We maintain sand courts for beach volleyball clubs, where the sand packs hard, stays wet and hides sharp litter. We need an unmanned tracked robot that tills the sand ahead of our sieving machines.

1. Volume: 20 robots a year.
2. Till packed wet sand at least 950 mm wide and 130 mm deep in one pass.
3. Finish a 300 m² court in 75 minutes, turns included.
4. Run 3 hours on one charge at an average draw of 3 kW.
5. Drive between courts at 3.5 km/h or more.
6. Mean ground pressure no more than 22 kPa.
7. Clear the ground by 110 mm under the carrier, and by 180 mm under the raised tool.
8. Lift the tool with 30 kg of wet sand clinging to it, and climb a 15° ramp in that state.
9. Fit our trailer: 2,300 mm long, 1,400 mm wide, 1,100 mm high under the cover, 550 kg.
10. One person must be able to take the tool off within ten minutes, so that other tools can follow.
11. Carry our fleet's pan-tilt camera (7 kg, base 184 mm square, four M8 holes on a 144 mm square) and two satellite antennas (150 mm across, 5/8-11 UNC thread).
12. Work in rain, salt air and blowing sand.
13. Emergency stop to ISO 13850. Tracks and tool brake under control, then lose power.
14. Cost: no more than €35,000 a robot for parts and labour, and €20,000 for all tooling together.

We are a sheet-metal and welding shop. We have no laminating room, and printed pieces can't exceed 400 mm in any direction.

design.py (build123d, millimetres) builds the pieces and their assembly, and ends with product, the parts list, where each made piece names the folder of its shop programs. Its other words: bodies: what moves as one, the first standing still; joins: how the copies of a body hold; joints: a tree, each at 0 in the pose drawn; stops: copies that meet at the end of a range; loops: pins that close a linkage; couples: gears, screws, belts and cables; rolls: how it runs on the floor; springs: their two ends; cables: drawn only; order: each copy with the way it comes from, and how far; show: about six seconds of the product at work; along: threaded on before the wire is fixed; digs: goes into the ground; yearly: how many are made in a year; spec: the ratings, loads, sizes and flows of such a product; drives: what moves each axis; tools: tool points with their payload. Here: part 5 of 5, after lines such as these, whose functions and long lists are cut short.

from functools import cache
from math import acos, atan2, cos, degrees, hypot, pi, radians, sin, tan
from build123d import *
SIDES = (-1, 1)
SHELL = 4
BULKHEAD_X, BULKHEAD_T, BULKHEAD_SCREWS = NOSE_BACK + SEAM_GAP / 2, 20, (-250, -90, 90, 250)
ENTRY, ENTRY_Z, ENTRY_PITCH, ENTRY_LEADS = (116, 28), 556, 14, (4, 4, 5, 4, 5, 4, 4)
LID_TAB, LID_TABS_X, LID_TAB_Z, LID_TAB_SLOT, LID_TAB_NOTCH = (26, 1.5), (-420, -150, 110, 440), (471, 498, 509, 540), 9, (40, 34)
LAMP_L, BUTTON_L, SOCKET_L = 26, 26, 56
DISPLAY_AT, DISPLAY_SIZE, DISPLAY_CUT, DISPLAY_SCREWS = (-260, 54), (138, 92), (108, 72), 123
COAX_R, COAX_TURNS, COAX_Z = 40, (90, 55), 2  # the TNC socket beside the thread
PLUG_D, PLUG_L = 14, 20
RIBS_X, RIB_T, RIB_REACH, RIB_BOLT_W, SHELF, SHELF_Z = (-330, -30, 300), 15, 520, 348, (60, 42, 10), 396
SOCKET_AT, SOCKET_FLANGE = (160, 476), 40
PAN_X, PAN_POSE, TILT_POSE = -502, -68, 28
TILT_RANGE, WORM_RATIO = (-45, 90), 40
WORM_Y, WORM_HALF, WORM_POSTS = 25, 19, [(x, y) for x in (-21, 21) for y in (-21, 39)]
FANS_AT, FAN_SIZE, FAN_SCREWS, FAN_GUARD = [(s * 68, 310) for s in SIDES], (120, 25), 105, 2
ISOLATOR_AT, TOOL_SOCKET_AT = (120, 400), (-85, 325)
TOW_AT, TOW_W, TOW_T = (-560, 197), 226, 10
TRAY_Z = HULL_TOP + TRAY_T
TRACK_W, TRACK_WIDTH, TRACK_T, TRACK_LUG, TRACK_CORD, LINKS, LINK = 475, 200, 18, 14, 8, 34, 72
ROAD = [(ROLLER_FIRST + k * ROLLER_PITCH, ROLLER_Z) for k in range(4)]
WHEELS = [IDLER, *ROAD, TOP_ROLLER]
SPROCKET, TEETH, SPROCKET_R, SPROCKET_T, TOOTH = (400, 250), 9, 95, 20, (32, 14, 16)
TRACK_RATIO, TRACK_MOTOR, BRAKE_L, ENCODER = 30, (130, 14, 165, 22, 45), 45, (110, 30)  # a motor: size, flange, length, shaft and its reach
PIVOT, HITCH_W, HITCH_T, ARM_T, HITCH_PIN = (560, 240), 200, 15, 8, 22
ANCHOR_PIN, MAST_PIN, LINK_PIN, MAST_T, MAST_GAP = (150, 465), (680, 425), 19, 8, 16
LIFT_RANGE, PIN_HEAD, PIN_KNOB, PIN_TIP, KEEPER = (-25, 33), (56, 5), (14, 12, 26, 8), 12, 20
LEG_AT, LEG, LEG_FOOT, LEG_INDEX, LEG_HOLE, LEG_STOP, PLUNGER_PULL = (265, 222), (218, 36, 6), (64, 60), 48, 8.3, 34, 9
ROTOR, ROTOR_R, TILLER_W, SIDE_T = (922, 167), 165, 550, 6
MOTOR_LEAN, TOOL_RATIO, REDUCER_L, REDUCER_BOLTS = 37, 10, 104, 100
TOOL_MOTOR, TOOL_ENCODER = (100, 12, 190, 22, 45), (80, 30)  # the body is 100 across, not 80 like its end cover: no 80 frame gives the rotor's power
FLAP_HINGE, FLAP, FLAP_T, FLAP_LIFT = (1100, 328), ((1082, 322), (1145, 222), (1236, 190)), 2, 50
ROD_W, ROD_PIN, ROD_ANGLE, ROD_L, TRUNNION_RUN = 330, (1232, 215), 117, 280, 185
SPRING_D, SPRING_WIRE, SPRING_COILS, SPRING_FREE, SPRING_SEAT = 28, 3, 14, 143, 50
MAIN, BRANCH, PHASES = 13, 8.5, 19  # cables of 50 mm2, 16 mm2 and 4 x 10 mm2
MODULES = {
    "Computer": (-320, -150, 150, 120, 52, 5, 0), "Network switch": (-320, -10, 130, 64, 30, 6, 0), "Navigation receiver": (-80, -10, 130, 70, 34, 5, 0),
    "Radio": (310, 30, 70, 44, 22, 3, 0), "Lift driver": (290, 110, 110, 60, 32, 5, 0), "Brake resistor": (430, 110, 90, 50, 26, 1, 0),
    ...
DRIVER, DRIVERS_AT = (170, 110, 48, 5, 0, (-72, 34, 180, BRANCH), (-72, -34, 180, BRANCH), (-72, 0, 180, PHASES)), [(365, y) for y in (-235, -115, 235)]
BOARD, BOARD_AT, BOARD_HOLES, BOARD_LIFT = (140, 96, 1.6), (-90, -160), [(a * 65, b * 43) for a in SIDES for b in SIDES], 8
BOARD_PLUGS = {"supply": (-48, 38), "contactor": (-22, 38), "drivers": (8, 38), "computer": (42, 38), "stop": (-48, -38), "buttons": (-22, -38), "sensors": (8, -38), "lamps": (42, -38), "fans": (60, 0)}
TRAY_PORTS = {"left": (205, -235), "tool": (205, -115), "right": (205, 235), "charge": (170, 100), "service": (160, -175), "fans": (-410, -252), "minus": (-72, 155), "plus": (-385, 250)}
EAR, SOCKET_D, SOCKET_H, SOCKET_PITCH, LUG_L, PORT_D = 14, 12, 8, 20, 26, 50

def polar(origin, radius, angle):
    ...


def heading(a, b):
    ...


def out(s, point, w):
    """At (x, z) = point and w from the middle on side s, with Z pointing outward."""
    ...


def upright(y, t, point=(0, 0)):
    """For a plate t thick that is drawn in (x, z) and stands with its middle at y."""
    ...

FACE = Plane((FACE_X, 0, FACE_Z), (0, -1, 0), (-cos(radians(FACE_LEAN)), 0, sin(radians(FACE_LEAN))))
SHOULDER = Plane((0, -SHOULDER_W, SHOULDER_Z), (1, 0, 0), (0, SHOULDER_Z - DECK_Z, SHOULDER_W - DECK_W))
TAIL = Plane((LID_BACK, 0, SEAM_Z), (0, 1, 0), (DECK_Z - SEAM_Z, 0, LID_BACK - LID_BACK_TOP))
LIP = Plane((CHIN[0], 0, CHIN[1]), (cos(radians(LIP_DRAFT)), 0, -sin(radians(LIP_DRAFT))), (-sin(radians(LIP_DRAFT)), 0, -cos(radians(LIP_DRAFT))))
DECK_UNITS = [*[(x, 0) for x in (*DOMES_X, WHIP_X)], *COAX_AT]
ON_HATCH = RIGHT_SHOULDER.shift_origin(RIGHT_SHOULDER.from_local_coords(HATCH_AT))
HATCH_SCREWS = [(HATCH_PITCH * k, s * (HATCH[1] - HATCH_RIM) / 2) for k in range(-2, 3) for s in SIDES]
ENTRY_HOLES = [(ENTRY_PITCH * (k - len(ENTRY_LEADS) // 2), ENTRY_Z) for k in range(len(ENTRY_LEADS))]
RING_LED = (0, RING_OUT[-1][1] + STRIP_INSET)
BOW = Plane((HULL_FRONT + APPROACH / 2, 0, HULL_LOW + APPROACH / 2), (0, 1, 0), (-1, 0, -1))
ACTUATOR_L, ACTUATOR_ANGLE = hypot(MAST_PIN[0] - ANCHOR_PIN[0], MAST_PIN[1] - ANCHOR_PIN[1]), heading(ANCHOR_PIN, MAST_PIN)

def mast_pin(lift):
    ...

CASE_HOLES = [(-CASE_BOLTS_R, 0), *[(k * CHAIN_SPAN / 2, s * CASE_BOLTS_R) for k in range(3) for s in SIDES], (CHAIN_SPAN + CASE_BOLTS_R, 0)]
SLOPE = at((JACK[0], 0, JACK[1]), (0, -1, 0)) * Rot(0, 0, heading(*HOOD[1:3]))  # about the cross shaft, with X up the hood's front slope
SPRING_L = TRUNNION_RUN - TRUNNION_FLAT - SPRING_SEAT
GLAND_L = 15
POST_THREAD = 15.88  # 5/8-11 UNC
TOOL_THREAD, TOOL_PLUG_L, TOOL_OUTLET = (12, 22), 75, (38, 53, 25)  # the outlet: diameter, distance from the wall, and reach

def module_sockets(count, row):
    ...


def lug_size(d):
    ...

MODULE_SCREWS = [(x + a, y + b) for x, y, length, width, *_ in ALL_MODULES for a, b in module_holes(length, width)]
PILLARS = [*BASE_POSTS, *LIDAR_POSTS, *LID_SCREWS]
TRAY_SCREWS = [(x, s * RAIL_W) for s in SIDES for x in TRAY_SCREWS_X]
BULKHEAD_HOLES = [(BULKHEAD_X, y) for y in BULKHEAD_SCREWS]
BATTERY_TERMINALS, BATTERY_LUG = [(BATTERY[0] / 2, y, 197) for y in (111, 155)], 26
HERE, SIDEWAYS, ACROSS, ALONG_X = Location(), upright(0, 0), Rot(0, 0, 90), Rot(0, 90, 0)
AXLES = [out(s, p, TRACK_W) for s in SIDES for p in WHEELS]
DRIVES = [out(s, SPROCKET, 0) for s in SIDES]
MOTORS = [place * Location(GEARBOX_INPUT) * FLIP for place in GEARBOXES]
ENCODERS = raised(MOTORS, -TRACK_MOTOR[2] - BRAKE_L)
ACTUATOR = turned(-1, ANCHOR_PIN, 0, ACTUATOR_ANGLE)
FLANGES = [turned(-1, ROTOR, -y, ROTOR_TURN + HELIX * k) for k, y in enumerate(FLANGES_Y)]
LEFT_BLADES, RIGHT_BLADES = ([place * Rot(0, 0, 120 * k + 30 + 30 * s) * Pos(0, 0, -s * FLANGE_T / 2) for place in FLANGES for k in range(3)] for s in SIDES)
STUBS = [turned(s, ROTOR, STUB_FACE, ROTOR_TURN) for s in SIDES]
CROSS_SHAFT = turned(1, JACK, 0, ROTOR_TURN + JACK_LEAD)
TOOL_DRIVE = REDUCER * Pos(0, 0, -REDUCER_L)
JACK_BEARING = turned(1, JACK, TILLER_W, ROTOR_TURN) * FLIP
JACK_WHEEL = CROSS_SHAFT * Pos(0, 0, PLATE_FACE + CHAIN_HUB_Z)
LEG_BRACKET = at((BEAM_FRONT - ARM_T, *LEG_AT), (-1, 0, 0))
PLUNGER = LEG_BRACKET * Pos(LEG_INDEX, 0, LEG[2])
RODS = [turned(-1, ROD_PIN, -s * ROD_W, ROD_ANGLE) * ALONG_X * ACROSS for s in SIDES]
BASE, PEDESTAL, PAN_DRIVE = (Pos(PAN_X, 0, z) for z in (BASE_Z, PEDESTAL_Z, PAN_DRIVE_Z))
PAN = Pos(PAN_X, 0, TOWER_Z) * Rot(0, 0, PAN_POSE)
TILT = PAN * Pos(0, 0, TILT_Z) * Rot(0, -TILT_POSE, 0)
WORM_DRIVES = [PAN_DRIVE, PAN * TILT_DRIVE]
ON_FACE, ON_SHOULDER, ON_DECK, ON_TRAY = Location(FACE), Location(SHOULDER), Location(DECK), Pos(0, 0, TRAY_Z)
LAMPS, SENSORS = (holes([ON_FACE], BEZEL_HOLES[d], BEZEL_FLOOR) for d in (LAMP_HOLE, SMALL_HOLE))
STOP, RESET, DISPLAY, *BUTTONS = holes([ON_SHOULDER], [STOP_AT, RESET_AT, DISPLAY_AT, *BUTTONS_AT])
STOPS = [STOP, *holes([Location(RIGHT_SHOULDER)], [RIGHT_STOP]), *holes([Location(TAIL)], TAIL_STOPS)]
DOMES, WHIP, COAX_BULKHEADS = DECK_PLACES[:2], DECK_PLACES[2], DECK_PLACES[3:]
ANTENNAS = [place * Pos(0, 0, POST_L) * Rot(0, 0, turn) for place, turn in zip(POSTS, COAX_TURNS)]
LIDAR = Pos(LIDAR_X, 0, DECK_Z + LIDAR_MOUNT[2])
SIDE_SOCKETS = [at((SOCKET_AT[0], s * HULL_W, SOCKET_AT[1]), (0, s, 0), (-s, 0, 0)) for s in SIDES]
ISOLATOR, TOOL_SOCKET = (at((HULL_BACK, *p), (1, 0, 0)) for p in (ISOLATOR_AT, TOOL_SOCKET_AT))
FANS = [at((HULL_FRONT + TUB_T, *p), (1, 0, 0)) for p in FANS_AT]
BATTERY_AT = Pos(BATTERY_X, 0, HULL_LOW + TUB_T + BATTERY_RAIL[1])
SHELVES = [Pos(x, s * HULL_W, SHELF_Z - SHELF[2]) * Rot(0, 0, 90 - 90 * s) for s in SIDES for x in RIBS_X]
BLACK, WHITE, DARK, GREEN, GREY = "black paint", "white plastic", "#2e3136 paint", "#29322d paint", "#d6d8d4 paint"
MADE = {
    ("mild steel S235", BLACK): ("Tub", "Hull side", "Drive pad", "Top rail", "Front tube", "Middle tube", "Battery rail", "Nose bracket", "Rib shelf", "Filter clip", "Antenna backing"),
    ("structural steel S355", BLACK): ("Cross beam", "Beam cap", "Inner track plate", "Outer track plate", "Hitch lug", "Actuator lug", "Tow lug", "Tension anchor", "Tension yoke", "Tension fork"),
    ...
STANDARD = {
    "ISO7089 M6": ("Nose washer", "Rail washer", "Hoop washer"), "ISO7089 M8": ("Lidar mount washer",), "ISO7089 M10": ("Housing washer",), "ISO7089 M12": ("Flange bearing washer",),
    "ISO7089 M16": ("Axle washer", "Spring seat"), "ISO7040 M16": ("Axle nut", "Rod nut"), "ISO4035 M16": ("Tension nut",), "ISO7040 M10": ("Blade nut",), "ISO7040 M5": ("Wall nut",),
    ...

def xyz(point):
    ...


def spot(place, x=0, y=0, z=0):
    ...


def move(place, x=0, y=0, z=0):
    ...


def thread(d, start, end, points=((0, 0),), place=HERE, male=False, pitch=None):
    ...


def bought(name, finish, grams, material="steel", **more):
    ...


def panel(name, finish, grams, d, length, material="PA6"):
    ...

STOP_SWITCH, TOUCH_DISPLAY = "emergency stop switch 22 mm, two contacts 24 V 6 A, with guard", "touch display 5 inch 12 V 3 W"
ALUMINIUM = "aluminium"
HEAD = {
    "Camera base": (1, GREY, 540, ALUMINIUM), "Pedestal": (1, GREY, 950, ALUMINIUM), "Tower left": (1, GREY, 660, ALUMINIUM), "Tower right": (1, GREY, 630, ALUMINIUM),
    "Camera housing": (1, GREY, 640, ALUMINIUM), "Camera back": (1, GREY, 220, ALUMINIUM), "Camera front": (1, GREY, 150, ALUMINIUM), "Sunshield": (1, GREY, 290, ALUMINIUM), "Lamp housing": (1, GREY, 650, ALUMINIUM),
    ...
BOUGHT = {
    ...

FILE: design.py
    "Stop guard": panel(STOP_SWITCH, "#f0b010 plastic", 60, 22, BUTTON_L), "Stop button": bought(STOP_SWITCH, "#c0181e plastic", 15, "PA6"),
    "Reset button": panel("push button switch 16 mm 24 V 2 A", "#1c50d8 plastic", 15, 16, BUTTON_L), "Button": panel("push button switch 22 mm 24 V 2 A", "stainless steel", 40, 22, BUTTON_L, "stainless steel 304"),
    "Display": bought(TOUCH_DISPLAY, "#22262c plastic", 280, "ABS", threads=thread(4, 0, 5.5, [(s * DISPLAY_SCREWS / 2, 0) for s in SIDES])), "Screen": bought(TOUCH_DISPLAY, "#7f9cc8 plastic", 20, "glass"),
    "Dome": panel("low dome antenna 150 mm, M16 stud", WHITE, 260, 16, 16, "ASA"), "Whip": panel("whip antenna, M16 stud", "black plastic", 30, 16, 16),
    "Coax bulkhead": panel("sealed coaxial bulkhead socket M16, TNC", "stainless steel", 35, 16, 16, "brass"),
    "Antenna": bought("satellite survey antenna 150 mm, 5/8-11 UNC, TNC socket", WHITE, 400, "ASA", threads=thread(POST_THREAD, 0, 18, pitch=2.309)),
    "Lidar": bought("scanning lidar sensor 12 V 3 W", "#15171a plastic", 160, "PC"), "Side socket": panel("round Ethernet socket M20 with a flip lid, four pins", "#1c1e22 plastic", 90, 20, SOCKET_L),
    "Charge socket": panel("round keyed socket M20 with a flip lid, two sunk female contacts, 60 V 60 A", "#1c1e22 plastic", 90, 20, SOCKET_L),
    "Battery": bought("LiFePO4 battery 51.2 V 200 Ah with management, protection, its own fuse and thermistors", "#3a4656 paint", 88000),
    "Fan": bought("fan 24 V 5 W, 120 x 25, with finger guard", "black plastic", 190, "PBT-GF30"), "Isolator": bought("battery isolator switch 60 V 250 A", "#b01c1c plastic", 220, "PA6"),
    "Tool socket": bought("hybrid socket 60 V 150 A with encoder pins", "black plastic", 190, "PA6", threads=thread(38, *TOOL_THREAD, male=True, pitch=1.5)),
    "Tool plug": bought("right-angle hybrid plug 60 V 150 A with encoder pins", "black plastic", 170, "PA6", threads=thread(38, *TOOL_THREAD, pitch=1.5)), "Grommet": bought("cable grommet 50 x 42 x 6", "black rubber", 6, "rubber EPDM"),
    "Computer": bought("fanless computer 12 V 30 W", "#30343a paint", 1100, ALUMINIUM), "Network switch": bought("Ethernet switch 12 V 4 W", "#30343a paint", 240, ALUMINIUM),
    "Navigation receiver": bought("satellite and inertial receiver 12 V 4 W", "#305090 paint", 320, ALUMINIUM), "Radio": bought("radio link 12 V 3 W", "#305090 paint", 90, ALUMINIUM),
    "Lift driver": bought("DC motor driver 48 V 15 A, CAN, with safe torque off", BLACK, 260, ALUMINIUM), "Servo driver": bought("servo driver 48 V 60 A, 150 A peak, CAN, with 24 V logic supply, safe torque off, brake output and chopper", BLACK, 1300, ALUMINIUM),
    "Converter 24": bought("DC converter 48 V to 24 V 15 A, fused", ALUMINIUM, 450, ALUMINIUM), "Converter 12": bought("DC converter 24 V to 12 V 8 A, fused", ALUMINIUM, 400, ALUMINIUM),
    "Fuse": bought("fuse 80 V 200 A in a covered holder, with fuses of 15 A and 50 A for two taps", "black plastic", 170, "PA6"), "Contactor": bought("contactor 250 A with mirror contact, coil 24 V 4 W", "black plastic", 450, "PA6"),
    "Precharge resistor": bought("precharge resistor 47 ohm 50 W", "#c8a040 paint", 45, ALUMINIUM), "Precharge relay": bought("relay 60 V 10 A, coil 24 V 1 W", "black plastic", 45, "PA6"),
    "Safety relay": bought("safety relay 24 V 3 W, two channels, with contacts of 6 A that open after 1 s", "#f0b010 plastic", 260, "PA6"), "Brake resistor": bought("brake resistor 2 ohm 100 W", "#c8a040 paint", 180, ALUMINIUM),
    "Plus bar": bought("covered distribution bar 250 A, with slow branch fuses of 3 x 80 A and 15 A", "#b01c1c plastic", 210, "PA6"), "Minus bar": bought("covered bus bar 250 A, long", "black plastic", 260, "PA6"),
    "Standoff": bought("hexagon spacer M3 x 8, male and female", "brass", 2, "brass", threads=thread(3, 0, -5, male=True) + thread(3, BOARD_LIFT, 1.5))}

PIECES = {name: {"folder": name.lower().replace(" ", "_"), "material": material, "finish": finish} for (material, finish), names in MADE.items() for name in names}
PIECES |= {name: {"bought": standard, **({"finish": "stainless steel"} if standard.startswith(("ISO4762", "ISO7380", "TAPPING")) else {})} for standard, names in STANDARD.items() for name in names} | BOUGHT


# ---------------------------------------------------------------- bodies, joins and joints

def some(count, *names, lot=0):
    """So many copies of each of these pieces; "lot" skips that many such sets."""
    return [f"{name}-{lot * count + k + 1}" for name in names for k in range(count)]


def one(*names, lot=0):
    return some(1, *names, lot=lot)


def joined(how, firsts, seconds):
    """Each of the first copies to its share of the second."""
    count = max(len(firsts), len(seconds))
    return [[firsts[k * len(firsts) // count], seconds[k * len(seconds) // count], how] for k in range(count)]


def hinge(name, on, place, moves=None, axis=None, **more):
    return {"name": name, "type": "hinge", "on": on, "moves": moves or name, "at": xyz(place.position), "axis": xyz(axis or move(place, z=1)), **more}


X, Y, Z = Vector(1, 0, 0), Vector(0, 1, 0), Vector(0, 0, 1)
HANDS = list(zip((0, 1), SIDES, ("left", "right")))
ROLLERS, BLADES = len(AXLES), len(LEFT_BLADES)
SIDE_PLATES, MAST, CASE = one("Left side plate", "Right side plate"), one("Motor plate", "Mast plate"), one("Case flange", "Case shoe", "Chain case") + some(2, "Case rim")
TILLER_FRAME = [*SIDE_PLATES, *MAST, *one("Hood", "Tiller beam", "Rear tube", "Guard rod", "Leg bracket"), *some(4, "Hitch arm", "Spring bracket", "Housing nut", "Cup nut", "Guard nut"), *some(3, "Guard stay"), *some(2, "Flange bearing nut")]

BODIES = {
    "frame": [],
    **{f"roller {n + 1}": one("Roller", "Roller hub", lot=n) + some(2, "Roller bearing outer ring", "Roller seal", lot=n) for n in range(ROLLERS)},
    **{f"{hand} track": one("Drive shaft", "Drive circlip", "Sprocket hub", "Sprocket", "End washer", "Lock washer", "End bolt", "Track gearbox wheel", lot=k) + some(2, "Drive bearing inner ring", "Drive key", lot=k) + some(6, "Sprocket screw", lot=k) for k, _, hand in HANDS},
    **{f"{hand} motor": one("Track motor rotor", "Track gearbox pinion", lot=k) for k, _, hand in HANDS},
    **{f"{hand} shackle": one("Shackle", "Shackle pin", lot=k) for k, _, hand in HANDS},
    "actuator": one("Actuator"), "actuator rod": one("Actuator rod"),
    "tiller": [*TILLER_FRAME, *CASE, "Link pin-2", "Keeper screw-4", "Pin clip-5", *some(len(CASE_HOLES), "Case screw"), *some(4, "Housing bolt", "Housing washer", "Cup screw", "Tool gearbox screw", "Tool motor screw", "Guard screw"),
               *some(2, "Hitch pin", "Keeper screw", "Rotor seal", "Rotor bearing outer ring", "Flange bearing washer", "Flange bearing bolt", "Flap pin", "Pin clip", "Leg stop", "Shaft guard"),
               *one("Rotor housing", "Rotor cup", "Rotor circlip", "Bearing cap", "Tool gearbox", "Tool motor stator", "Tool motor encoder", "Flange bearing", "Chain", "Eccentric", "Chain slipper", "Slipper washer", "Slipper screw",
                    "Case gasket", "Leg pin")],
    "leg": one("Leg", "Plunger"), "plunger": one("Plunger pin"),
    "rotor": [*one("Rotor tube", "Free stub", "Driven stub", "Lower chain wheel", "Stub key"), *some(len(FLANGES), "Rotor flange"), *some(2, "Rotor disc", "Rotor bearing inner ring", "Stub bolt"), *some(2, "End washer", "Lock washer", lot=1),
              *some(BLADES, "Left blade", "Right blade"), *some(4 * BLADES, "Blade bolt", "Blade nut"), *some(4, "Stub dowel")],
    "cross shaft": one("Cross shaft", "Coupling", "Coupling spider", "Slip clutch", "Tool gearbox carrier", "Flange bearing ring", "Flange bearing set screw", "Upper chain wheel") + some(2, "Cross shaft key") + some(3, "Cross shaft set screw"),
    "tool motor": one("Tool motor rotor", "Tool gearbox sun"),
    "flap": one("Flap") + some(4, "Flap rib") + some(2, "Rod pin") + some(2, "Pin clip", lot=1),
    **{f"{hand} rod": one("Spring rod", "Spring seat", "Flap spring", lot=k) + some(2, "Rod nut", lot=k) for k, _, hand in HANDS},
    **{f"{hand} trunnion": one("Trunnion", lot=k) for k, _, hand in HANDS},
    "pan": [*one("Pan shaft", "Tower left", "Tower right", "Tower gasket", "Worm wheel", "Slip ring rotor"), "Worm drive-2", *some(4, "Tower screw"), *some(2, "Head bearing inner ring"), *some(2, "Head bearing outer ring", lot=1)],
    "tilt": [*one("Tilt shaft", "Camera housing", "Camera block", "Camera back", "Camera front", "Camera window", "Sunshield", "Lamp housing", "Infrared lamp", "Lamp window", "Lamp gasket"), "Worm wheel-2",
             *some(2, "Camera gasket", "Sunshield screw"), *some(4, "Camera cap screw"), *some(2, "Head bearing inner ring", lot=1)],
    "pan worm": ["Worm rotor-1"], "tilt worm": ["Worm rotor-2"]}

# Screws in tapped metal get medium thread locker, bearings and seals a fill of grease, and the board a conformal coat; none is drawn
JOINS = [
    *joined("weld", one("Tub"), some(2, "Hull side", "Drive pad", "Top rail", "Cross beam", "Battery rail", "Hitch lug", "Tow lug", "Nose bracket") + one("Front tube", "Filter clip")),
    *joined("weld", some(2, "Hull side", "Top rail"), some(2, "Drive pad") * 2), *joined("weld", some(2, "Hull side"), some(2, "Top rail")), *joined("weld", some(2, "Hull side"), some(len(SHELVES), "Rib shelf")),
    *[join for tube in one("Front tube", "Middle tube") for join in joined("weld", [tube], some(2, "Top rail"))],
    *[join for beam in some(2, "Cross beam") for join in joined("weld", [beam], some(2, "Inner track plate", "Hull side"))],
    *joined("weld", some(2, "Cross beam") * 2, some(4, "Beam cap")), *joined("weld", ["Cross beam-2"], some(2, "Hitch lug")), *joined("weld", one("Middle tube"), some(2, "Actuator lug")),
    *joined("weld", some(2, "Tension yoke"), some(4, "Tension fork")),
    # A rivet nut is pulled up with its tool until it bulges behind the sheet, and is drawn without the bulge
    *joined("crimp", some(2, "Hull side"), some(6, "Side rivet nut")), *joined("crimp", one("Tub"), some(2, "Rear rivet nut") + one("Filter rivet nut")),
    *joined("crimp", some(2, "Nose bracket"), some(2, "Nose rivet nut")), *joined("crimp", some(2, "Top rail"), some(len(TRAY_SCREWS), "Tray rivet nut")),
    *joined("glue", one("Tub"), some(2, "Notch lip")), *joined("glue", one("Lid"), one("Antenna backing", "Lid rim", "Hatch frame")), ["Antenna backing-1", "Post nut-1", "weld"],
    *[join for piece in one("Lid", "Lid rim") for join in joined("glue", [piece], some(2 * len(LID_TABS_X), "Lid tab"))],
    *joined("glue", one("Tray"), one("Lid seal")), *joined("glue", one("Bulkhead"), one("Seam seal", "Cable entry")),
    *joined("press", some(2, "Hitch lug"), some(2, "Hitch bush")), *joined("press", some(ROLLERS, "Roller"), some(ROLLERS, "Roller hub")),
    *[join for name in ("Roller bearing outer ring", "Roller seal") for join in joined("press", some(ROLLERS, "Roller hub"), some(2 * ROLLERS, name))],
    *joined("press", some(2, "Drive shaft"), some(4, "Drive bearing inner ring")), *joined("press", some(2, "Drive housing"), some(4, "Drive bearing outer ring")), *joined("press", some(2, "Drive housing"), some(2, "Drive seal")),
    # Circlips are sprung into their grooves with pliers, and come out the same way
    *joined("snap", some(2, "Drive shaft") + one("Rotor cup"), some(2, "Drive circlip") + one("Rotor circlip")), *joined("snap", some(2, "Flap pin", "Rod pin") + one("Leg pin"), some(5, "Pin clip")),
    *[join for piece in one("Hood", "Tiller beam", "Rear tube", "Guard rod") for join in joined("weld", [piece], SIDE_PLATES)], *joined("weld", one("Rear tube"), one("Hood") + some(4, "Spring bracket")),
    *joined("weld", one("Tiller beam"), one("Hood", "Leg bracket") + some(4, "Hitch arm") + some(3, "Guard stay") + MAST), *joined("weld", one("Guard rod"), some(3, "Guard stay")),
    *joined("weld", one("Hood"), MAST + some(4, "Spring bracket", "Guard nut")), *joined("weld", SIDE_PLATES, some(4, "Housing nut", "Cup nut")), *joined("weld", SIDE_PLATES[1:], some(2, "Flange bearing nut")),
    *[join for piece in one("Case flange", "Chain case") for join in joined("weld", [piece], some(2, "Case rim"))], *joined("weld", ["Case rim-1"], ["Case rim-2", "Case shoe-1"]),
    *joined("weld", one("Rotor tube"), some(len(FLANGES), "Rotor flange") + some(2, "Rotor disc")), *joined("weld", one("Flap"), some(4, "Flap rib")),
    *joined("press", one("Free stub", "Driven stub"), some(2, "Rotor bearing inner ring")), *joined("press", one("Free stub", "Driven stub"), some(4, "Stub dowel")),
    *joined("press", one("Rotor housing", "Rotor cup"), some(2, "Rotor seal")), ["Rotor housing-1", "Bearing cap-1", "press"],
    *joined("glue", one("Bezel"), one("Nose", "Light ring")), ["Ring lamp-1", "Light ring-1", "glue"], ["Left hoop-1", "Right hoop-1", "glue"],
    *joined("glue", one("Left fairing", "Right fairing"), some(2 * len(RIBS_X), "Fairing rib"))]


def stroke(lift):
    """How far the actuator is drawn out at this angle of the tool."""
    pin = mast_pin(lift)
    return round(hypot(pin[0] - ANCHOR_PIN[0], pin[1] - ANCHOR_PIN[1]) - ACTUATOR_L, 1)


JOINTS = [
    *[hinge(f"{hand} track", "frame", out(-1, SPROCKET, -s * TRACK_W)) for _, s, hand in HANDS],
    *[hinge(f"{hand} motor", "frame", MOTORS[k]) for k, _, hand in HANDS],
    *[hinge(f"roller {n + 1}", "frame", place, axis=-Y) for n, place in enumerate(AXLES)],
    *[hinge(f"{hand} shackle", "frame", out(s, TOW_AT, TOW_W), slack=True) for _, s, hand in HANDS],
    hinge("lift", "frame", upright(0, 0, PIVOT), "tiller", range=list(LIFT_RANGE)),
    hinge("actuator", "frame", ACTUATOR),
    {"name": "stroke", "type": "slide", "on": "actuator", "moves": "actuator rod", "at": xyz(spot(ACTUATOR, 300)), "axis": xyz(move(ACTUATOR, 1)), "range": [stroke(a) for a in LIFT_RANGE[::-1]]},
    hinge("rotor", "tiller", upright(0, 0, ROTOR)), hinge("cross shaft", "tiller", JACK_BEARING, axis=-Y), hinge("tool motor", "tiller", TOOL_DRIVE, axis=-Y),
    hinge("leg", "tiller", LEG_BRACKET, range=[0, 90], after={"plunger": PLUNGER_PULL}, holds_by=one("Plunger pin", "Leg bracket")),
    {"name": "plunger", "type": "slide", "on": "leg", "moves": "plunger", "at": xyz(PLUNGER.position), "axis": xyz(-X), "range": [0, PLUNGER_PULL], "holds_by": one("Plunger pin", "Plunger")},
    hinge("flap", "tiller", upright(0, 0, FLAP_HINGE), range=[0, FLAP_LIFT], holds_by="load"),
    *[hinge(f"{hand} rod", "flap", RODS[k], axis=-Y) for k, _, hand in HANDS],
    *[{"name": f"{hand} trunnion", "type": "slide", "on": f"{hand} rod", "moves": f"{hand} trunnion", "at": xyz(spot(RODS[k], z=TRUNNION_RUN)), "axis": xyz(move(RODS[k], z=1))} for k, _, hand in HANDS],
    hinge("pan", "frame", PAN), hinge("tilt", "pan", TILT, axis=move(TILT, y=-1), range=[a - TILT_POSE for a in TILT_RANGE]),
    *[hinge(f"{axis} worm", on, place * Pos(0, WORM_Y) * ALONG_X) for axis, on, place in zip(("pan", "tilt"), ("frame", "pan"), WORM_DRIVES)]]

COUPLES = [
    *[{"follows": f"{hand} motor", "drive": f"{hand} track", "ratio": TRACK_RATIO, "between": one("Track gearbox pinion", "Track gearbox wheel", lot=k), "unit": True} for k, _, hand in HANDS],
    *[{"follows": f"roller {n + 1}", "drive": f"{hand} track", "between": [f"Roller-{n + 1}", f"Sprocket-{k + 1}"], "belt": f"Track-{k + 1}"} for k, _, hand in HANDS for n in range(k * len(WHEELS), (k + 1) * len(WHEELS))],
    {"follows": "cross shaft", "drive": "rotor", "between": one("Upper chain wheel", "Lower chain wheel"), "belt": "Chain-1"},
    {"follows": "tool motor", "drive": "cross shaft", "ratio": TOOL_RATIO, "between": one("Tool gearbox sun", "Tool gearbox carrier"), "unit": True},
    *[{"follows": f"{axis} worm", "drive": axis, "ratio": WORM_RATIO, "between": one("Worm rotor", "Worm wheel", lot=k), "unit": True} for k, axis in enumerate(("pan", "tilt"))]]


# ---------------------------------------------------------------- order of assembly

def put(copies, *moves):
    """A step; the moves lead from the copies' place outward."""
    copies = [copies] if isinstance(copies, str) else copies
    if len(moves) == 1:
        return {"put": copies, "from": xyz(moves[0].normalized()), "travel": round(moves[0].length, 1)}
    return {"put": copies, **({"path": [xyz(m) for m in moves]} if moves else {})}


def group(name, *steps):
    return {"group": name, "steps": list(steps)}


def roller_steps(n):
    way = move(AXLES[n], z=250)
    rings = [one("Roller bearing inner ring", "Roller bearing outer ring", lot=2 * n + end) for end in (0, 1)]
    return [put(one("Roller", lot=n)), put(one("Roller hub", lot=n), way), put(rings[0], way), put(one("Axle", lot=n), -way), put(rings[1], -way),
            *[put(one(name, lot=2 * n + end), way * (1 - 2 * end)) for name in ("Roller seal", "Axle collar") for end in (0, 1)]]


def side_steps(k, s, hand):
    """Drive and running gear of one side."""
    O, first = Y * s, k * len(WHEELS)
    mine = lambda *names, count=1: some(count, *names, lot=k)
    rings = [one("Drive bearing inner ring", "Drive bearing outer ring", lot=2 * k + end) for end in (0, 1)]
    forks, (inner_key, outer_key), ends = mine("Tension fork", count=2), mine("Drive key", count=2), lambda name: mine(name, count=2 * len(WHEELS))
    return [
        put(mine("Side rivet nut", count=3) + one(("Side socket", "Charge socket")[k]), O * 260), put(mine("Socket nut"), -O * 40, Z * 100),
        group(f"{hand} shaft", put(mine("Drive shaft")), put(outer_key, X * 40)),
        group(f"{hand} axle housing", put(mine("Drive housing")), put(rings[1], O * 60), put(mine("Drive seal"), O * 40), put(f"@{hand} shaft", O * 260), put(rings[0], -O * 160), put(mine("Drive circlip"), -O * 140),
              put(inner_key, X * 80)),
        put(f"@{hand} axle housing", O * 400),
        group(f"{hand} drive", put(mine("Track gearbox", "Track gearbox wheel", "Track gearbox pinion")), put(mine("Track motor stator", "Track motor rotor", "Track motor brake", "Track motor encoder"), -X * 80),
              put(mine("Track motor screw", count=4), -X * 280)),
        put(f"@{hand} drive", -O * 125, -X * 440, Z * 350), put(mine("Drive screw", count=4), O * 280), *[put(mine(name), O * 120) for name in ("Sprocket hub", "End washer", "Lock washer", "End bolt")],
        group(f"{hand} jack", put(mine("Tension bolt")), *[put(mine(name), -X * 130) for name in ("Tension nut", "Tension sleeve", "Tension anchor")]),
        group(f"{hand} tensioner", put(mine("Tension yoke")), put(forks[0], -Y * 30), put(forks[1], Y * 30), put(f"@{hand} jack", X * 30)),
        *[step for n in range(first, first + len(WHEELS)) for step in (group(f"wheel {n + 1}", *roller_steps(n), *[put(f"@{hand} tensioner", X * 160)] * (n == first)), put(f"@wheel {n + 1}", O * 260))],
        {**put(mine("Sprocket"), O * 140), "turn": {"at": xyz(DRIVES[k].position), "axis": xyz(-Y), "angle": (heading(SPROCKET, ROAD[-1]) + 180 / TEETH) % (360 / TEETH)}}, put(mine("Sprocket screw", count=6), O * 140),
        put(mine("Outer track plate"), O * 80), put(mine("Track plate bolt", count=4), O * 80),
        *[step for name in ("Axle washer", "Axle nut") for step in (put(ends(name)[::2], O * 60), put(ends(name)[1::2], -O * 30, -Z * 300))],
        {"put": mine("Track"), "in_place": "wound"}]  # with the idler slid right back, the endless track is hooked on the sprocket first, and levered over the idler last


def fairing_steps(k, s, hand):
    O, mine = Y * s, lambda *names, count=1: some(count, *names, lot=k)
    return [
        group(f"{hand} fender", put(f"{hand.title()} fairing-1"), put(mine("Fairing rib", count=len(RIBS_X)), -Z * 10, -O * 120)),
        put(f"@{hand} fender", O * 320), *[put(mine(name, count=len(RIBS_X)), -Z * 320) for name in ("Rib washer", "Rib bolt")],
        put(f"{hand.title()} rail-1", O * 320), *[put(mine(name, count=2), O * 300) for name in ("Rail washer", "Rail screw")]]


def blade_steps(n, name, place):
    up = 1 if n < BLADES else -1
    return [put(name, move(place, 200)), put(some(2, "Blade bolt", lot=n), move(place, z=36 if up > 0 else -45), move(place, y=300)), put(some(2, "Blade nut", lot=n), move(place, z=-30 * up), move(place, 250))]


def cartridge_steps(k, s, hand):
    """Housing, seal, bearing and stub go together on the bench, and onto the rotor from outside."""
    O, mine = Y * s, lambda *names, count=1: some(count, *names, lot=k)
    return [
        group(f"{hand} stub", put(("Free stub-1", "Driven stub-1")[k]), put(mine("Stub dowel", count=2), -O * 30)),
        group(f"{hand} cartridge", put(("Rotor housing-1", "Rotor cup-1")[k]), put(mine("Rotor seal"), -O * 30), put(mine("Rotor bearing inner ring", "Rotor bearing outer ring"), O * 50), *[put("Rotor circlip-1", O * 30)] * k,
              put(f"@{hand} stub", -O * 110)),
        put(f"@{hand} cartridge", O * 120), *[put(some(4, name), O * 100) for name in (("Housing washer", "Housing bolt"), ("Cup screw",))[k]]]


def spring_steps(k, s, hand):
    up, mine = move(RODS[k], z=300), lambda *names, count=1: some(count, *names, lot=k)
    return [
        put(mine("Trunnion"), Y * s * 320),
        group(f"{hand} spring", put(mine("Spring rod")), put(mine("Rod nut", count=2)[0], up), put(mine("Spring seat"), up), put(mine("Flap spring"), up)),
        put(f"@{hand} spring", -up * 0.7), put(mine("Rod nut", count=2)[1], up / 2)]


INWARD, OFF_SHOULDER, OFF_HATCH, OFF_HOOD = -FACE.z_dir, SHOULDER.z_dir, ON_HATCH.z_dir, move(SLOPE, y=1)
ORDER = [
    put("Tub-1"), *[put(one("Hull side", lot=k), Y * s * 50) for k, s, _ in HANDS], put(some(2, "Drive pad", "Battery rail"), Z * 350), put(some(2, "Top rail"), Z * 80), put(one("Front tube", "Middle tube"), Z * 80),
    put(some(2, "Actuator lug"), X * 80, Z * 100), put(some(2, "Cross beam"), -Z * 60), put(some(2, "Hitch lug"), X * 300), put(some(2, "Tow lug", "Nose bracket") + one("Filter clip"), -X * 100), put(some(len(SHELVES), "Rib shelf"), Z * 130),
    put(some(2, "Hitch bush"), Y * 40, X * 100),
    *[put(one("Inner track plate", lot=k), Y * s * 200) for k, s, _ in HANDS], *[put(some(2, "Beam cap", lot=k), Y * s * 40) for k, s, _ in HANDS], put(some(2, "Shackle"), -Z * 80), put(some(2, "Shackle pin"), -Y * 60, -Z * 100),
    put(some(2, "Rear rivet nut"), X * 100), put(some(2, "Nose rivet nut"), LIP.z_dir * 100), put("Filter rivet nut-1", BOW.z_dir * 100), put(some(len(TRAY_SCREWS), "Tray rivet nut"), Z * 30),
    *[step for hand in HANDS for step in side_steps(*hand)],
    put(some(2, "Fan"), X * 60, Z * 280), put(some(8, "Fan screw"), X * 60, Z * 280),
    put(one("Isolator", "Tool socket"), X * 140), put(some(4, "Wall screw"), X * 120), put(some(4, "Wall nut"), -X * 20, Z * 300),
    put(one("Actuator", "Actuator rod"), X * 30, Z * 200), put("Link pin-1", -Y * 90, Z * 100), put("Keeper screw-3", -Y * 90, Z * 100), *[put(one("Notch lip", lot=k), Y * s * 22, X * 260) for k, s, _ in HANDS], put("Battery-1", Z * 350), put(some(4, "Battery screw"), Z * 350),

    group("bulkhead", put("Bulkhead-1"), put("Cable entry-1", -X * 40), put("Seam seal-1", Z * 120)),
    group("tray", put("Tray-1"), put("@bulkhead", Z * 30), put(some(len(TRAY_PORTS), "Grommet") + some(len(PILLARS), "Pillar") + some(4, "Standoff") + one("Lid seal", *MODULES) + some(len(DRIVERS_AT), "Servo driver"), Z * 130),
          put(some(len(PILLARS), "Pillar screw") + some(len(BULKHEAD_HOLES), "Bulkhead screw"), -Z * 30), put(some(len(MODULE_SCREWS), "Module screw") + one("Controller board"), Z * 130), put(some(4, "Board screw"), Z * 130)),
    put("@tray", Z * 150), put(some(len(TRAY_SCREWS), "Tray screw"), Z * 130),
    group("light", put("Light ring-1"), put("Ring lamp-1", INWARD * 20)),
    group("face", put("Bezel-1"), put("@light", -INWARD * 60), put(one("Grille") + some(2, "Head lamp", "Front sensor"), -INWARD * 60), put("Grille frame-1", -INWARD * 40),
          put(some(4, "Grille screw") + some(2, "Head lamp nut", "Small panel nut"), INWARD * 50)),
    group("nose", put("Nose-1"), put("@face", INWARD * 40, X * 220)), put("@nose", -X * 260), *[put(some(2, name), LIP.z_dir * 100) for name in ("Nose washer", "Nose screw")],
    group("filter", put("Filter drawer-1"), put(some(2, "Fan filter"), X * 80)), put("@filter", -Z * 200), put("Filter screw-1", BOW.z_dir * 100),
    group("backing", put("Antenna backing-1"), put("Post nut-1", -Z * 20)),
    *[group(f"post {k + 1}", put(f"Antenna post-{k + 1}"), put(f"Post nut-{k + 3}", -Z * 50)) for k in range(2)],
    group("rim", put("Lid rim-1"), *[put(some(len(LID_TABS_X), "Lid tab", lot=k), Y * s * 20) for k, s, _ in HANDS]),
    group("lid", put("Lid-1"), put("@backing", -Z * 130), put("Hatch frame-1", -OFF_HATCH * 140), *[put(one("Stop guard", "Stop button", lot=k), way * 80) for k, way in enumerate((OFF_SHOULDER, OFF_HATCH, TAIL.z_dir, TAIL.z_dir))], put(one("Reset button", "Display", "Screen") + some(2, "Button"), OFF_SHOULDER * 80),
          put(some(2, "Dome", "Coax bulkhead") + one("Whip"), Z * 40), put(some(3, "Large panel nut") + ["Small panel nut-3"] + some(2, "Display screw"), -OFF_SHOULDER * 140),
          put("Large panel nut-4", -OFF_HATCH * 140), put(["Large panel nut-5", "Large panel nut-6"], -TAIL.z_dir * 30, -Z * 130),
          put(some(3 + len(DECK_UNITS), "Small panel nut")[3:], -Z * 130), put("@rim", -Z * 60)),
    put("@lid", Z * 130), *[put(some(len(LID_TABS_X), "Lid tab screw", lot=k), Y * s * 60) for k, s, _ in HANDS],
    put(some(2, "Lid washer") + one("Lidar mount"), Z * 100), *[put(some(2, name), Z * 100) for name in ("Lid screw", "Lidar mount washer", "Lidar mount screw")], put("Lidar-1", Z * 100), put(some(2, "Lidar screw"), Z * 100),
    *[put(copies, OFF_HATCH * 80) for copies in (one("Hatch seal"), some(len(HATCH_SCREWS), "Hatch spacer"), one("Hatch"), some(len(HATCH_SCREWS), "Hatch screw"))],
    group("hoop", put("Right hoop-1"), put("Left hoop-1", Z * 20, -Y * 60), put("Antenna foot-1", Z * 20), put("@post 2", Z * 50), put("Post nut-2", -Z * 260), put("Antenna-2", Z * 40)),
    put("@hoop", X * 380), *[put(one(name, lot=k), Y * s * 300) for k, s, _ in HANDS for name in ("Hoop washer", "Hoop screw")],
    put(some(2, "Hoop washer", lot=1), X * 150), put(some(2, "Hoop rear screw"), X * 150), put("@post 1", Z * 35, X * 120), put("Antenna-1", Z * 120),
    *[step for hand in HANDS for step in fairing_steps(*hand)],
    put("Camera foot-1", Z * 200), put(some(4, "Camera post"), Z * 200), put([copy for name, (count, *_) in HEAD.items() for copy in some(count, name)], Z * 200),
    *[put(some(4, "Base screw")[k::2], Z * 50, Y * s * 250) for k, s, _ in HANDS],

    group("rotor", put("Rotor tube-1"), *[put(one("Rotor flange", lot=k), Y * 1000) for k in range(len(FLANGES))], *[put(one("Rotor disc", lot=k), Y * s * 100) for k, s, _ in HANDS],
          *[step for n, blade in enumerate(zip(some(BLADES, "Left blade", "Right blade"), LEFT_BLADES + RIGHT_BLADES)) for step in blade_steps(n, *blade)]),
    group("cross shaft", put("Cross shaft-1"), put("Cross shaft key-1", move(CROSS_SHAFT, 30)), put("Coupling-1", -Y * 60), put("Cross shaft set screw-2", move(CROSS_SHAFT, -30)), put("Coupling spider-1", -Y * 30),
          put(one("Flange bearing", "Flange bearing ring"), Y * 100)),
    group("tool drive", put(one("Tool gearbox", "Tool gearbox carrier", "Tool gearbox sun")), put("Slip clutch-1", Y * 60), put("Cross shaft set screw-1", move(CROSS_SHAFT, -40)),
          put(one("Tool motor stator", "Tool motor rotor", "Tool motor encoder"), -Y * 80), put(some(4, "Tool motor screw"), -Y * 280)),
    group("chain wheel", put("Upper chain wheel-1"), put("Cross shaft set screw-3", move(JACK_WHEEL, -40))),
    group("case", put("Case flange-1"), *[put(rim, Y * 60) for rim in some(2, "Case rim")], put("Chain case-1", Y * 20), put("Case shoe-1", Y * 60)),
    group("flap", put("Flap-1"), put(some(4, "Flap rib"), (X + Z) * 120)),
    group("leg", put("Leg-1"), put(one("Plunger", "Plunger pin"), -X * 60)),
    group("left plate", put("Left side plate-1"), put(some(4, "Housing nut"), Y * 20)),
    group("right plate", put("Right side plate-1"), put(some(4, "Cup nut"), -Y * 20), put(some(2, "Flange bearing nut"), Y * 20)),
    group("guard", put("Guard rod-1"), put(some(3, "Guard stay"), Z * 30)),

    group("tiller", put("Tiller beam-1"), put("Hood-1", Z * 100), put("@guard", -Z * 100), put("@left plate", -Y * 40), put("@right plate", Y * 40), put(some(4, "Hitch arm") + one("Leg bracket"), -X * 80), put(MAST, (Z - X) * 160),
          put(some(4, "Guard nut"), OFF_HOOD * 160), put("Rear tube-1", Z * 100), put(some(4, "Spring bracket"), (X + Z) * 140), put("@rotor", -Z * 340), *[step for hand in HANDS for step in cartridge_steps(*hand) + spring_steps(*hand)],
          put("@cross shaft", -Y * 45, OFF_HOOD * 200), *[put(some(2, name), -Y * 60, OFF_HOOD * 200) for name in ("Flange bearing washer", "Flange bearing bolt")], put("Flange bearing set screw-1", move(JACK_BEARING, -10), -Y * 40, -X * 200),
          put("@tool drive", -Y * 80, Z * 200), *[put(one("Tool gearbox screw", lot=k), Y * 120, way * 250) for k, way in enumerate((-X, Z, Z, X + Z))],
          put("Shaft guard-1", OFF_HOOD * 2, Y * 60, OFF_HOOD * 160), put("Shaft guard-2", OFF_HOOD * 160), put(some(4, "Guard screw"), OFF_HOOD * 160),
          put("Stub key-1", move(STUBS[1], 10), Y * 60), put("Cross shaft key-2", move(JACK_WHEEL, 10), Y * 60), put("@chain wheel", Y * 60), put("Lower chain wheel-1", Y * 60),
          *[put(copy, Y * s * 150) for k, s, _ in HANDS for copy in (*one("End washer", "Lock washer", lot=2 + k), *one("Stub bolt", lot=k))], put("Bearing cap-1", -Y * 40),
          {"put": ["Chain-1"], "in_place": "wound"},  # laid round its wheels, and closed with its link
          put(one("Eccentric", "Case gasket"), Y * 100), put("Chain slipper-1", Y * 100), put("Slipper washer-1", Y * 40), put("Slipper screw-1", Y * 110), put("@case", Y * 110), put(some(len(CASE_HOLES), "Case screw"), Y * 120),
          put("@flap", -Z * 14, X * 12, -Z * 60, X * 160 - Z * 400), *[put(one("Flap pin", "Rod pin", lot=k), Y * s * 60, X * 200) for k, s, _ in HANDS], put(some(4, "Pin clip"), -X * 20),
          put(some(2, "Leg stop"), -X * 160), put("@leg", -X * 160), put("Leg pin-1", -X * 160), put("Pin clip-5", -Y * 30)),
    put("@tiller", X * 300), *[put(one(name, lot=k), Y * s * 70, -Z * 150) for k, s, _ in HANDS for name in ("Hitch pin", "Keeper screw")], put("Link pin-2", -Y * 70, Z * 200), put("Keeper screw-4", -Y * 90, Z * 200),
    put("Tool plug-1", X * 30, -Z * 150)]


# ---------------------------------------------------------------- wiring

def cable(d, colour, *corners):
    """A cable along straight runs, bent at 3 d; a corner is a point on the frame, or (body, point)."""
    bodies, points = zip(*[c if isinstance(c, tuple) and isinstance(c[0], str) else ("frame", c) for c in corners])
    points = [Vector(p) for p in points]
    ways = [(b - a).normalized() for a, b in zip(points, points[1:])]
    through = [(bodies[0], points[0], ways[0])]
    for body, corner, come, leave in zip(bodies[1:], points[1:], ways, ways[1:]):
        reach = 3.1 * d * tan(radians(come.get_angle(leave)) / 2)
        through += [(body, corner - come * reach, come), (body, corner + leave * reach, leave)]
    return {"d": d, "finish": f"{colour} rubber", "through": [[body, xyz(p), xyz(way)] for body, p, way in [*through, (bodies[-1], points[-1], ways[-1])]]}


def unit_sizes(unit):
    """A unit on the tray, by its name or by its number among the servo drivers."""
    return MODULES[unit] if unit in MODULES else (*DRIVERS_AT[unit], *DRIVER)


def terminal(unit, k, dy=0):
    x, y, _, _, height, count, row, *_ = unit_sizes(unit)
    return Vector(x + module_sockets(count, row)[k][0], y + row + dy, TRAY_Z + height + SOCKET_H)


def lug(unit, k, run=0):
    """The mouth of a unit's right-angle plug, or a point so far ahead of it."""
    x, y, _, _, height, _, _, *lugs = unit_sizes(unit)
    a, b, angle, d = lugs[k]
    return Vector(*polar((x + a, y + b), LUG_L + run, angle), TRAY_Z + height + lug_size(d) / 2)


def plug(name, dx=0):
    return Vector(BOARD_AT[0] + BOARD_PLUGS[name][0] + dx, BOARD_AT[1] + BOARD_PLUGS[name][1], TRAY_Z + BOARD_LIFT + BOARD[2])


def level(point, z):
    return Vector(*tuple(point)[:2], z)


def over(a, b, z, *via):
    """Up from a, across at height z, and down or up to b."""
    return [a, level(a, z), *[level(p, z) for p in via], level(b, z), b]


def port(name, z, dx=0, dy=0):
    return Vector(TRAY_PORTS[name][0] + dx, TRAY_PORTS[name][1] + dy, z)


def behind(place, depth, run, x=0):
    """The last two corners of a cable that enters a unit from behind."""
    return [spot(place, x, z=-depth - run), spot(place, x, z=-depth)]


def to_panel(start, z, place, depth, *via):
    return [start, level(start, z), *[level(p, z) for p in via], *behind(place, depth, 16)]


def branch(colour, bar, k, driver, pole):
    """From a bar's lug across the tray to a servo driver's plug."""
    a, b = lug(bar, k), lug(driver, pole)
    turn = [lug(bar, k, 30)] if b.Y > 0 else [Vector(a.X, b.Y, a.Z), Vector(b.X - 100, b.Y, a.Z)]
    return cable(BRANCH, colour, a, *turn, lug(driver, pole, 30), b)


def motor_cables(k, s, hand):
    power, encoder = spot(MOTORS[k], 0, TRACK_MOTOR[0] / 2 + 12, 24 - TRACK_MOTOR[2]), spot(ENCODERS[k], 0, ENCODER[0] / 2 + 12, -ENCODER[1] / 2)
    return [cable(PHASES, "orange", lug(2 * k, 2), port(hand, lug(2 * k, 2).Z), port(hand, 470), level(power, 408), power),
            cable(6, "green", *over(terminal(2 * k, 0), port(hand, 420, dy=-15 * s), 590), level(encoder, 420), encoder)]


def tool_cables(d, colour, dy, inside, end, hanging):
    """The lead outside leaves the plug sideways, and hangs in a bow above the hitch arms, which opens and closes as the tool lifts."""
    outlet = spot(TOOL_SOCKET, -TOOL_OUTLET[2], -dy, TOOL_OUTLET[1])
    through = (("frame", outlet, -Y), ("tiller", hanging, Vector(7, -7, 1).normalized()), ("tiller", end, move(TOOL_DRIVE, y=-1)))
    lead = {"d": d, "finish": "black rubber", "through": [[body, xyz(p), xyz(way)] for body, p, way in through]}
    return [cable(d, colour, *inside, port("tool", TOOL_SOCKET_AT[1], dy=dy), *behind(TOOL_SOCKET, 36, 40, dy)), lead]


def entry(k, dx):
    """On the axis of a hole in the bulkhead's cable entry."""
    return Vector(BULKHEAD_X + dx, *ENTRY_HOLES[k])


def to_nose(start, k):
    """From the board, between computer and switch, and through the cable entry."""
    return [start, *[level(p, ENTRY_Z) for p in (start, (-190, 4 * k - 84), (4 * k - 396, 4 * k - 84))], entry(k, 40 + 3 * k), entry(k, -45)]


BATTERY_PLUS, BATTERY_MINUS = (spot(BATTERY_AT, *p) for p in BATTERY_TERMINALS)
HEAD_GLAND, LIFT_MOTOR = spot(BASE, z=-GLAND_L), spot(ACTUATOR, 250, -72)
PLUS_DROP, MINUS_DROP = port("plus", BATTERY_PLUS.Z), BATTERY_MINUS + Vector(BATTERY_LUG / 2, 0, 11)

# Rails
#   51.2 V, 155 A at rated load: battery - isolator - 200 A fuse - contactor - plus bar, in 50 mm2; minus bar back to the battery. Each servo driver has an 80 A slow fuse and 16 mm2, the lift driver 15 A.
#   Precharge: relay and resistor in series across the contactor. The controller closes the relay, reads the bus voltage from the drivers, closes the contactor, and opens the relay.
#   24 V, 15 A: converter 24, from the 15 A tap ahead of the contactor. 12 V, 8 A: converter 12, from 24 V.
#   The charge socket, on the right, takes 40 A through the 50 A tap, in 10 mm2, and is dead when the isolator is off. The side socket, on the left, is Ethernet for service. Neither takes the other's plug.
# Drives
#   Track motors, 48 A and 120 A peak: servo drivers 1 and 3, by the orange cables of 4 x 10 mm2, which carry the brakes' cores too; encoders by the green cables.
#   Tool motor, 51 A and 107 A peak, with its encoder and thermistor: servo driver 2, through the 150 A tool socket; its chopper has the brake resistor.
#   The computer sets the speed of travel by that motor's current and temperature: 0.1 to 0.2 m/s at full depth.
#   Actuator, 8 A, with its potentiometer and limit switches: lift driver. Pan-tilt camera: 24 V from the safety relay, and one Ethernet lead to its own controller.
# Stop, category 1
#   Both contacts of the four stop buttons, each pair in series with the next, and the reset button go to the safety relay, which also watches the contactor's mirror contact. It signals at once, and the drivers brake tracks and rotor.
#   After 1 s it opens safe torque off at all four drivers, the 24 V of the camera, of the brakes, and of the coils of contactor and precharge relay. The yellow lead also keeps the drivers' logic on 24 V.
# Controller board, 24 V
#   "drivers": CAN and the brakes' 24 V. "contactor": its coil, and the precharge relay's. "stop": the safety relay's contacts and signal.
#   "buttons": start and mode buttons. "sensors": both front sensors. "lamps": head lamps and light ring. "fans". "computer": serial link.
#   No two of its plugs have the same series and number of ways, so each lead fits its own socket only.
# 12 V
#   Computer, with the display; network switch, which feeds the lidar and the radio; navigation receiver, with both survey antennas and the front dome; the radio has the whip and the rear dome.
CABLES = [
    cable(MAIN, "red", BATTERY_PLUS + X * BATTERY_LUG, spot(ISOLATOR, -9, z=-36)),
    cable(MAIN, "red", lug("Fuse", 0), level(PLUS_DROP, lug("Fuse", 0).Z), PLUS_DROP, PLUS_DROP + X * 345, *behind(ISOLATOR, 36, 410, 9)),
    cable(MAIN, "red", lug("Fuse", 1), lug("Contactor", 0)), cable(MAIN, "red", lug("Contactor", 1), lug("Plus bar", 0)),
    cable(MAIN, "black", lug("Minus bar", 0), level(MINUS_DROP, lug("Minus bar", 0).Z), MINUS_DROP),
    *[branch("red", "Plus bar", k + 1, k, 0) for k in range(3)], *[branch("black", "Minus bar", k + 1, k, 1) for k in range(3)],
    cable(4, "red", lug("Plus bar", 4), lug("Plus bar", 4, 18), level(terminal("Lift driver", 0), 574), terminal("Lift driver", 0)), cable(4, "black", *over(terminal("Minus bar", 1), terminal("Lift driver", 1), 566, (110, 130), (230, 90))),
    cable(4, "red", *over(terminal("Fuse", 0), terminal("Converter 24", 3), 570)), cable(4, "black", *over(terminal("Minus bar", 0), terminal("Converter 24", 4), 566)),
    cable(6, "red", *over(terminal("Fuse", 1), port("charge", SOCKET_AT[1], -14, -6), 590, (-230, 215), (0, 185)), *behind(SIDE_SOCKETS[1], SOCKET_L, 40, 4)),
    cable(6, "black", lug("Minus bar", 4), lug("Minus bar", 4, 20), port("charge", lug("Minus bar", 4).Z, 4), port("charge", SOCKET_AT[1], 4), *behind(SIDE_SOCKETS[1], SOCKET_L, 40, -4)),
    *[cable(4, "red", *over(terminal(*a), terminal(*b), z)) for a, b, z in ((("Contactor", 0), ("Precharge relay", 1), 572), (("Precharge relay", 2), ("Precharge resistor", 0), 556), (("Precharge resistor", 1), ("Contactor", 3), 570))],
    cable(6, "orange", *over(terminal(1, 4), terminal("Brake resistor", 0), 583)),
    *[c for hand in HANDS for c in motor_cables(*hand)],
    *tool_cables(PHASES, "orange", 0, [lug(1, 2), port("tool", lug(1, 2).Z)], spot(TOOL_DRIVE, 0, TOOL_MOTOR[0] / 2 + 12, 24 - TOOL_MOTOR[2]), Vector(595, -254, 313)),
    *tool_cables(6, "green", -15, over(terminal(1, 0), port("tool", 0, dy=-15), 590)[:-1], spot(TOOL_DRIVE, 0, TOOL_ENCODER[0] / 2 + 12, -TOOL_MOTOR[2] - TOOL_ENCODER[1] / 2), Vector(598, -265, 338)),
    cable(7, "black", *over(terminal("Lift driver", 4), port("tool", 370, dy=15), 583, (200, 30)), (320, -95, 370), ("actuator", LIFT_MOTOR + move(ACTUATOR, 50, 0, 45)), ("actuator", LIFT_MOTOR + move(ACTUATOR, 40)), ("actuator", LIFT_MOTOR)),

    cable(6, "grey", *over(terminal("Converter 24", 2), plug("supply"), 590, (-245, 60), (-225, -60))), cable(5, "grey", *over(terminal("Converter 24", 0), terminal("Converter 12", 0), 565)),
    cable(5, "grey", *over(terminal("Converter 24", 1), terminal("Safety relay", 1), 574)),
    *[cable(4, "grey", *over(terminal("Converter 12", k + 1), terminal(unit, 0), 580 - 6 * k, *[(-215, 45), (-160, 45)] * (k == 2))) for k, unit in enumerate(("Computer", "Network switch", "Navigation receiver"))],
    cable(4, "grey", *over(plug("contactor", 3), terminal("Contactor", 1), 578, (-150, -30))), cable(4, "grey", *over(plug("contactor", -3), terminal("Precharge relay", 0), 583, (-162, -40), (-170, 60))),
    cable(5, "grey", *over(plug("stop", 4), terminal("Safety relay", 4), 596)), cable(4, "grey", *over(terminal("Contactor", 2), terminal("Safety relay", 5), 572)),
    cable(5, "yellow", *over(terminal("Safety relay", 6), terminal("Lift driver", 3, -3), 597, (100, 70))),
    *[cable(5, "yellow", *over(a, b, 579)) for a, b in ((terminal("Lift driver", 3, 3), terminal(2, 3, -3)), (terminal(1, 3, -3), terminal(0, 3)))], cable(5, "yellow", *over(terminal(2, 3, 3), terminal(1, 3, 3), 590, (360, 40))),
    cable(5, "violet", *over(plug("drivers"), terminal(0, 1), 598, (250, -160))),
    *[cable(5, "violet", *over(a, b, z)) for a, b, z in ((terminal(0, 2), terminal(1, 2), 579), (terminal(1, 1), terminal(2, 2), 579), (terminal(2, 1), terminal("Lift driver", 2), 585))],
    cable(4, "grey", *over(plug("computer"), terminal("Computer", 4), 588)), cable(5, "blue", *over(terminal("Computer", 2), terminal("Network switch", 1), 586)),
    cable(4, "grey", *over(terminal("Computer", 3), terminal("Navigation receiver", 1), 580, (-150, -60))), cable(5, "blue", *over(terminal("Network switch", 4), terminal("Radio", 0), 572, (-230, -45), (150, -45))),
    cable(5, "blue", *over(terminal("Network switch", 3), port("service", SOCKET_AT[1]), 566, (-290, -52), (100, -60)), spot(SIDE_SOCKETS[0], z=-SOCKET_L)),
    cable(5, "blue", *over(terminal("Network switch", 5), spot(LIDAR, z=-PLUG_L), 562)),
    cable(5, "black", *over(terminal("Navigation receiver", 2), spot(DOMES[0], z=-16), 584, (-150, 38), (-230, 38))),
    *[cable(5, "black", *over(terminal("Navigation receiver", 3 + k), spot(place, z=-16), 565 + 8 * k, *via)) for k, (place, via) in enumerate(zip(COAX_BULKHEADS, ([(0, 60), (400, 65)], [(0, -25), (420, -35)])))],
    *[cable(5, "black", spot(place, z=PLUG_L), spot(antenna, COAX_R, z=COAX_Z)) for place, antenna in zip(COAX_BULKHEADS, ANTENNAS)],
    cable(5, "black", *over(terminal("Radio", 1), spot(WHIP, z=-16), 556)), cable(5, "black", *over(terminal("Radio", 2), spot(DOMES[1], z=-16), 556)),

    *[cable(d, "grey", *to_panel(terminal("Safety relay", 2 + k, 3 * k - 3), 572 + 5 * k, place, BUTTON_L, (-215 + 8 * k, 20), (-215 + 8 * k, -220 - 8 * k))[:-2], Vector(-300, -225 - 8 * k, 540), Vector(place.position.X + 18, -225 - 8 * k, 535), *behind(place, BUTTON_L, 16))
      for k, (d, place) in enumerate(((5, STOP), (3, RESET)))],
    cable(5, "grey", *over(terminal("Safety relay", 2, 3), Vector(-422, 215, 551), 600), *behind(STOPS[1], BUTTON_L, 16, 4)),
    cable(5, "grey", *behind(STOPS[1], BUTTON_L, 24, -4)[::-1], Vector(-370, 300, 535), Vector(460, 300, 535), *behind(STOPS[3], BUTTON_L, 16, 4)),
    cable(5, "grey", *behind(STOPS[3], BUTTON_L, 49, -4)[::-1], *behind(STOPS[2], BUTTON_L, 49)),
    cable(4, "grey", *to_panel(terminal("Computer", 1), 580, DISPLAY, 22, (-300, -215))),
    *[cable(3, "grey", *to_panel(plug("buttons", 5 * k - 2.5), 530 + 3 * k, place, BUTTON_L, (-130 + 10 * k, -222), (place.position.X + 10, -226))) for k, place in enumerate(BUTTONS)],
    *[cable(4, "grey", *to_nose(plug(name, 3 * s), 3 + s * hole), Vector(-535, s * (w - 30), z), Vector(-590, s * w, z), *behind(places[1 - k], LAMP_L, 16))
      for name, places, hole, w, z in (("lamps", LAMPS, 2, 150, 545), ("sensors", SENSORS, 3, 165, 560)) for k, s, _ in HANDS],
    cable(4, "grey", *to_nose(plug("lamps"), 3)[:-1], entry(3, -150), Vector(-612, 0, 400), *behind(ON_FACE * Pos(*RING_LED), SHELL, 38)),
    *[cable(3, "grey", *over(plug("fans", 2 * s), port("fans", 430, 5 * s), 526 + 4 * k, (-10, -238 - 4 * k), (-380, -246 - 4 * k)), Vector(-505, -252, 430), spot(FANS[k], 0, 120, 14), spot(FANS[k], 0, FAN_SIZE[0] / 2, 14)) for k, s, _ in HANDS],
    *[cable(5, colour, *over(start, start, 574, via)[:-2], entry(k, 36), level(entry(k, PAN_X - BULKHEAD_X), ENTRY_Z), HEAD_GLAND + Y * 5 * (k - 3))
      for colour, start, via, k in (("blue", terminal("Network switch", 2), (-370, -28), 2), ("grey", terminal("Safety relay", 0), (-380, 40), 4))]]

product = {
    "name": "Tracked sand tilling robot",
    "yearly": 20,
    "pieces": PIECES,
    "bodies": BODIES,
    "joins": JOINS,
    "joints": JOINTS,
    "couples": COUPLES,
    "loops": [{"between": ["actuator rod", "tiller"], "at": xyz(spot(ACTUATOR, ACTUATOR_L)), "axis": xyz(Y)},
              *[{"between": [f"{hand} trunnion", "tiller"], "at": xyz(spot(RODS[k], z=TRUNNION_RUN)), "axis": xyz(Y)} for k, _, hand in HANDS]],
    "stops": [{"joint": "flap", "at": 0, "between": ["Rod nut-2", "Trunnion-1"]}, {"joint": "flap", "at": FLAP_LIFT, "between": ["Flap rib-1", "Hood-1"]},
              *[{"joint": "leg", "at": 90 * k, "between": ["Leg-1", f"Leg stop-{k + 1}"]} for k in range(2)]],
    "springs": [{"copy": f"Flap spring-{k + 1}", "from": [f"{hand} rod", xyz(spot(RODS[k], z=SPRING_SEAT))], "to": [f"{hand} trunnion", xyz(spot(RODS[k], z=SPRING_SEAT + SPRING_L))]} for k, _, hand in HANDS],
    "drives": [  # only the track motors have a brake; the actuator's screw and the two worms lock themselves
        *[{"joint": f"{hand} track", "by": one("Track motor stator", "Track motor rotor", lot=k), "rated": 170, "peak": 420, "speed": 600, "brake": True} for k, _, hand in HANDS],
        {"joint": "stroke", "by": one("Actuator", "Actuator rod"), "rated": 6000, "peak": 7500, "speed": 15, "brake": True},
        {"joint": "rotor", "by": one("Tool motor stator", "Tool motor rotor"), "rated": 64, "peak": 140, "speed": 1800},
        *[{"joint": axis, "by": one("Worm drive", "Worm rotor", lot=k), "rated": 5, "peak": 7, "speed": speed, "brake": True} for k, (axis, speed) in enumerate((("pan", 60), ("tilt", 40)))]],
    "tools": [{"on": "Hood-1", "at": xyz(upright(0, 0, ROTOR).position), "payload_kg": 30}],  # wet sand that clings to the lifted tiller
    "rolls": {"along": xyz(-X), "wheels": [[f"{hand} track", f"Sprocket-{k + 1}"] for k, _, hand in HANDS]},
    "cables": CABLES,
    "order": ORDER,
    "digs": some(BLADES, "Left blade", "Right blade"),
    "show": [
        {"move": {"stroke": stroke(LIFT_RANGE[1] - 8), "pan": -112, "tilt": -TILT_POSE}, "seconds": 1.5},
        {"light": True, "seconds": 0.3},
        {"move": {"stroke": stroke(-8), "rotor": 720, "roll": 150, "flap": 12}, "seconds": 1.7},
        {"move": {"rotor": 2160, "roll": 800, "pan": 68, "tilt": -45}, "seconds": 2, "steady": True},
        {"move": {"stroke": 0, "rotor": 2520, "flap": 0, "pan": 0, "tilt": 0}, "seconds": 1}],
    "spec": {"grams": 480000, "volts": 51.2, "watts": 3000, "run_hours": 3}}
